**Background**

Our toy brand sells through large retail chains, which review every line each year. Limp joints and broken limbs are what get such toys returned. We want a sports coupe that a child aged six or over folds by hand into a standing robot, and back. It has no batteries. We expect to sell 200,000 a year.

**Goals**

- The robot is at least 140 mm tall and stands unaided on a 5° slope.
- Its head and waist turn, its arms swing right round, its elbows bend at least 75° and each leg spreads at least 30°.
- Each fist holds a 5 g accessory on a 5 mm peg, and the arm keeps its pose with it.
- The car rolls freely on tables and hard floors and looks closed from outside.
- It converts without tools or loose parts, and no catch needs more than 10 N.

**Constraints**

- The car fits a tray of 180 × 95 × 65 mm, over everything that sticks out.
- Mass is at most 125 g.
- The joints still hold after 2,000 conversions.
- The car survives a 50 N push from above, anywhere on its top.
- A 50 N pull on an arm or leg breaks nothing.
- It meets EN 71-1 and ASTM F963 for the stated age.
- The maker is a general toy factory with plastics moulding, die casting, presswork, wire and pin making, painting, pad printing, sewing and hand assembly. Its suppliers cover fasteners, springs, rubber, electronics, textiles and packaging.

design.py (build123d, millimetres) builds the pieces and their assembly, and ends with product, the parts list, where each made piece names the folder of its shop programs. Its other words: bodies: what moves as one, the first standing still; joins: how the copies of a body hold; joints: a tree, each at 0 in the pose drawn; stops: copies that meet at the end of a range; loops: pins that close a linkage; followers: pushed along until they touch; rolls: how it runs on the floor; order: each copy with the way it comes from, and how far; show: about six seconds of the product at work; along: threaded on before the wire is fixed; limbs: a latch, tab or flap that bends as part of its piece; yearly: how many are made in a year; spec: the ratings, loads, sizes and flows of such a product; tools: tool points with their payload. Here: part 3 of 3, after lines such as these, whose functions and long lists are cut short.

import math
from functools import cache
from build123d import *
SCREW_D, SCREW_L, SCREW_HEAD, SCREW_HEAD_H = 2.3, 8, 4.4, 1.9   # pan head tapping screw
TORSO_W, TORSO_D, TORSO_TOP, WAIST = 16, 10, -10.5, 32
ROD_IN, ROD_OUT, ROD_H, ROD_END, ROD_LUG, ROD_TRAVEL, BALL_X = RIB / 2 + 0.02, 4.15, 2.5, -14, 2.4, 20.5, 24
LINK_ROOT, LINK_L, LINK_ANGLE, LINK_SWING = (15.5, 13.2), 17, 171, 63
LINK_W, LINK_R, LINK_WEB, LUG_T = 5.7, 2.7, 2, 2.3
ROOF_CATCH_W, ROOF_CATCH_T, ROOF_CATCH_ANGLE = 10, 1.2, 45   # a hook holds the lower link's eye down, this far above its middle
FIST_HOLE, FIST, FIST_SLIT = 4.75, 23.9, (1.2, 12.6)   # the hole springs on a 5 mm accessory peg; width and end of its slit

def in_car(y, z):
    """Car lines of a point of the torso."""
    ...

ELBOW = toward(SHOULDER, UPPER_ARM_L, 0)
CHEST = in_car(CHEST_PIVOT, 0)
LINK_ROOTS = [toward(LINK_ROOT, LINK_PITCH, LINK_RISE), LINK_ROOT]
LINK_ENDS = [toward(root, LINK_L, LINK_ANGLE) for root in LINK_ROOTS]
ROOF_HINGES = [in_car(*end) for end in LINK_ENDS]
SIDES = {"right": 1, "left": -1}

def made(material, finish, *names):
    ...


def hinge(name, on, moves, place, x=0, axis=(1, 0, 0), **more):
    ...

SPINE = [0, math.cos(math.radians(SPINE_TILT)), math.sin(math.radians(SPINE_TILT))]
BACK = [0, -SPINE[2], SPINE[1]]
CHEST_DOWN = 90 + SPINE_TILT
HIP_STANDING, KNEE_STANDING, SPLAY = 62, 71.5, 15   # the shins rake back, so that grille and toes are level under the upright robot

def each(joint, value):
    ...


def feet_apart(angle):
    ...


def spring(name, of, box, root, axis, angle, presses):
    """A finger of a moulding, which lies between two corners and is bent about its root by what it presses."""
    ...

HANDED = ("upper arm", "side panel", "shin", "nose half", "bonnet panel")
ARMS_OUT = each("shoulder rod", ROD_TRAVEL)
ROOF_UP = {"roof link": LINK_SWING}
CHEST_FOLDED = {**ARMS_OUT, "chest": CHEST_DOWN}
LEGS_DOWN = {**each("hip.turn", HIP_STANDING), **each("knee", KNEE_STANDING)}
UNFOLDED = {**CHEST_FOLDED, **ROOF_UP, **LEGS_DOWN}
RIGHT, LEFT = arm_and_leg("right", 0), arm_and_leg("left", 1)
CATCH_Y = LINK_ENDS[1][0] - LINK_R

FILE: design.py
SPRINGS = [*RIGHT["springs"], *LEFT["springs"],
           spring("roof catch", "Torso back-1", [(-ROOF_CATCH_W / 2 - 0.3, CATCH_Y - 2, TORSO_D + 0.7), (ROOF_CATCH_W / 2 + 0.3, CATCH_Y + 1, LINK_ENDS[1][1] + 2 * LINK_R)],
                  (0, CATCH_Y - ROOF_CATCH_T / 2, TORSO_D + 0.7), (1, 0, 0), 4.5, "Roof link-2")]
ONTO_BACK = {"from": BACK, "travel": 45}
ONTO_FRONT = {"from": [-v for v in BACK], "travel": 45}
FROM_RIGHT = {"from": [1, 0, 0], "travel": 45}

ROOF_FIXINGS = [f"Screw-{k}" for k in (14, 15, 16, 17)]
ROOF_BODY = ["Roof-1", "Engine-1", "Wing-1", "Roof pin-3", "Roof pin-4", *ROOF_FIXINGS]
SPRUNG = {"neck": ["Head front-1", "Torso front-1"], "waist": ["Pelvis back-1", "right waist finger"], "chest": ["Chest bracket-1", "Torso front-1"],
          "roof": ["Roof link-1", "Engine-1"], "roof stay": ["Roof link-2", "Torso back-1"]}

product = {
    "name": "Transforming racing car robot",
    "yearly": 200000,
    "pieces": {
        **made("ABS", "white plastic", "Torso front", "Torso back", "Head front", "Head back", "Pelvis front", "Pelvis back", "Chest bracket", "Bumper", "Roof", "Forearm"),
        **made("ABS", "white plastic", *(f"{side} {piece}" for side in ("Right", "Left") for piece in HANDED)),
        **made("ABS", "black plastic", "Roof link", "Engine", "Wing", "Wheel"),
        **made("ABS", "#2a7fd4 plastic", "Thigh"),
        **made("acetal (POM)", "white plastic", "Hip bar"),
        **made("zinc alloy (Zamak 5)", "nickel", "Shoulder rod"),
        **made("cold-heading steel C10C", "nickel", "Wheel pin", "Hinge pin", "Roof pin"),
        "Screw": {"bought": f"TAPPING {SCREW_D}x{SCREW_L}"}},
    "bodies": {
        "pelvis": ["Pelvis front-1", "Pelvis back-1", "Hip bar-1", "Screw-11"],
        "torso": ["Torso front-1", "Torso back-1", "Screw-1", "Screw-2", "Screw-3", "Roof pin-1", "Roof pin-2"], "head": ["Head front-1", "Head back-1", "Screw-4"],
        "chest": ["Chest bracket-1", "Bumper-1", "Screw-12", "Screw-13"], "roof link": ["Roof link-1"], "roof stay": ["Roof link-2"],
        "roof": ROOF_BODY,
        **RIGHT["bodies"], **LEFT["bodies"]},
    "joins": [*([f"Roof pin-{k}", "Torso back-1" if k < 3 else "Engine-1", "press"] for k in (1, 2, 3, 4)), *RIGHT["joins"], *LEFT["joins"]],
    "joints": [
        hinge("neck", "torso", "head", in_car(TORSO_TOP, 0), axis=SPINE, after=CHEST_FOLDED, holds_by=SPRUNG["neck"], lifted=True),
        hinge("waist", "pelvis", "torso", in_car(WAIST, 0), axis=SPINE, after=UNFOLDED, holds_by=SPRUNG["waist"], lifted=True),
        hinge("chest", "torso", "chest", CHEST, range=[0, CHEST_DOWN], after=ARMS_OUT, holds_by=SPRUNG["chest"], lifted=True),
        hinge("roof link", "torso", "roof link", in_car(*LINK_ROOTS[0]), axis=(-1, 0, 0), range=[0, LINK_SWING], lifted=True),
        hinge("roof", "roof link", "roof", ROOF_HINGES[0], range=[0, LINK_SWING], holds_by=SPRUNG["roof"], lifted=True),
        hinge("roof stay", "torso", "roof stay", in_car(*LINK_ROOTS[1]), axis=(-1, 0, 0), range=[0, LINK_SWING], holds_by=SPRUNG["roof stay"], lifted=True),
        *RIGHT["joints"], *LEFT["joints"]],
    "loops": [{"between": ["roof stay", "roof"], "at": [0, *ROOF_HINGES[1]], "axis": [1, 0, 0]}],
    "stops": [{"joint": "chest", "at": 0, "between": ["Chest bracket-1", "Torso back-1"]}, {"joint": "chest", "at": CHEST_DOWN, "between": ["Bumper-1", "Torso front-1"]},
              {"joint": "roof link", "at": 0, "between": ["Roof link-2", "Torso back-1"]}, {"joint": "roof link", "at": LINK_SWING, "between": ["Roof link-1", "Torso back-1"]},
              *RIGHT["stops"], *LEFT["stops"]],
    "limbs": [limb for limb, _ in SPRINGS],
    "followers": [follower for _, follower in SPRINGS],
    "rolls": {"along": [0, 1, 0], "wheels": [[f"{name} {end} wheel", f"Wheel-{2 * n + k}"] for n, name in enumerate(SIDES) for k, end in ((1, "front"), (2, "rear"))]},
    "order": [
        {"put": ["Torso front-1"]},
        {"group": "chest", "steps": [{"put": ["Bumper-1"]}, {"put": ["Chest bracket-1"], "from": [0, 1, 0], "travel": 35}, {"put": ["Screw-12", "Screw-13"], "from": [0, 1, 0], "travel": 35}]},
        {"put": ["@chest"], **ONTO_BACK},
        {"group": "head", "steps": [{"put": ["Head front-1"]}, {"put": ["Head back-1"], **ONTO_BACK}, {"put": ["Screw-4"], **ONTO_BACK}]},
        {"put": ["@head"], **ONTO_BACK},
        {"group": "pelvis", "steps": [{"put": ["Pelvis front-1"]}, *({"put": [copy], **ONTO_FRONT} for copy in ("Hip bar-1", "Pelvis back-1", "Screw-11"))]},
        {"put": ["@pelvis"], **ONTO_BACK},
        {"put": ["Shoulder rod-1", "Shoulder rod-2"], **ONTO_BACK},
        {"group": "back", "steps": [
            {"put": ["Torso back-1"]},
            {"group": "links", "steps": [{"put": ["Engine-1"]}, *(step for k in (1, 2) for step in ({"put": [f"Roof link-{k}"], **ONTO_FRONT}, {"put": [f"Roof pin-{k + 2}"], **FROM_RIGHT}))]},
            {"put": ["@links"], **ONTO_BACK}, {"put": ["Roof pin-1", "Roof pin-2"], **FROM_RIGHT},
            *({"put": [copy], "from": [0, 0, 1], "travel": 30} for copy in ("Roof-1", "Wing-1")), {"put": ROOF_FIXINGS, "from": [0, 0, -1], "travel": 30}]},
        {"put": ["@back"], **ONTO_BACK},
        {"put": ["Screw-1", "Screw-2", "Screw-3"], **ONTO_FRONT},
        *RIGHT["order"], *LEFT["order"]],
    "show": [
        {"move": {"roll": 120}, "seconds": 1},
        {"move": {**ARMS_OUT, **ROOF_UP}, "seconds": 0.8},
        {"move": {"chest": CHEST_DOWN, **LEGS_DOWN}, "seconds": 1.1},
        {"move": {"waist": 180}, "seconds": 1},
        {"move": feet_apart(SPLAY), "seconds": 0.7},
        {"move": {"neck": 40, "right shoulder.turn": -70, "left shoulder.turn": -170, **each("elbow", 70), "left hip.turn": HIP_STANDING + 50, "left knee": KNEE_STANDING + 40}, "seconds": 1},
        {"move": {"neck": -30, "left shoulder.tilt": -45, "left elbow": 20, **LEGS_DOWN}, "seconds": 1}],
    "tools": [{"on": f"Forearm-{n + 1}", "at": [side * BALL_X, ELBOW[0] + FIST, ELBOW[1]], "payload_kg": 0.005} for n, side in enumerate(SIDES.values())],
    "spec": {"grams": 117},
}
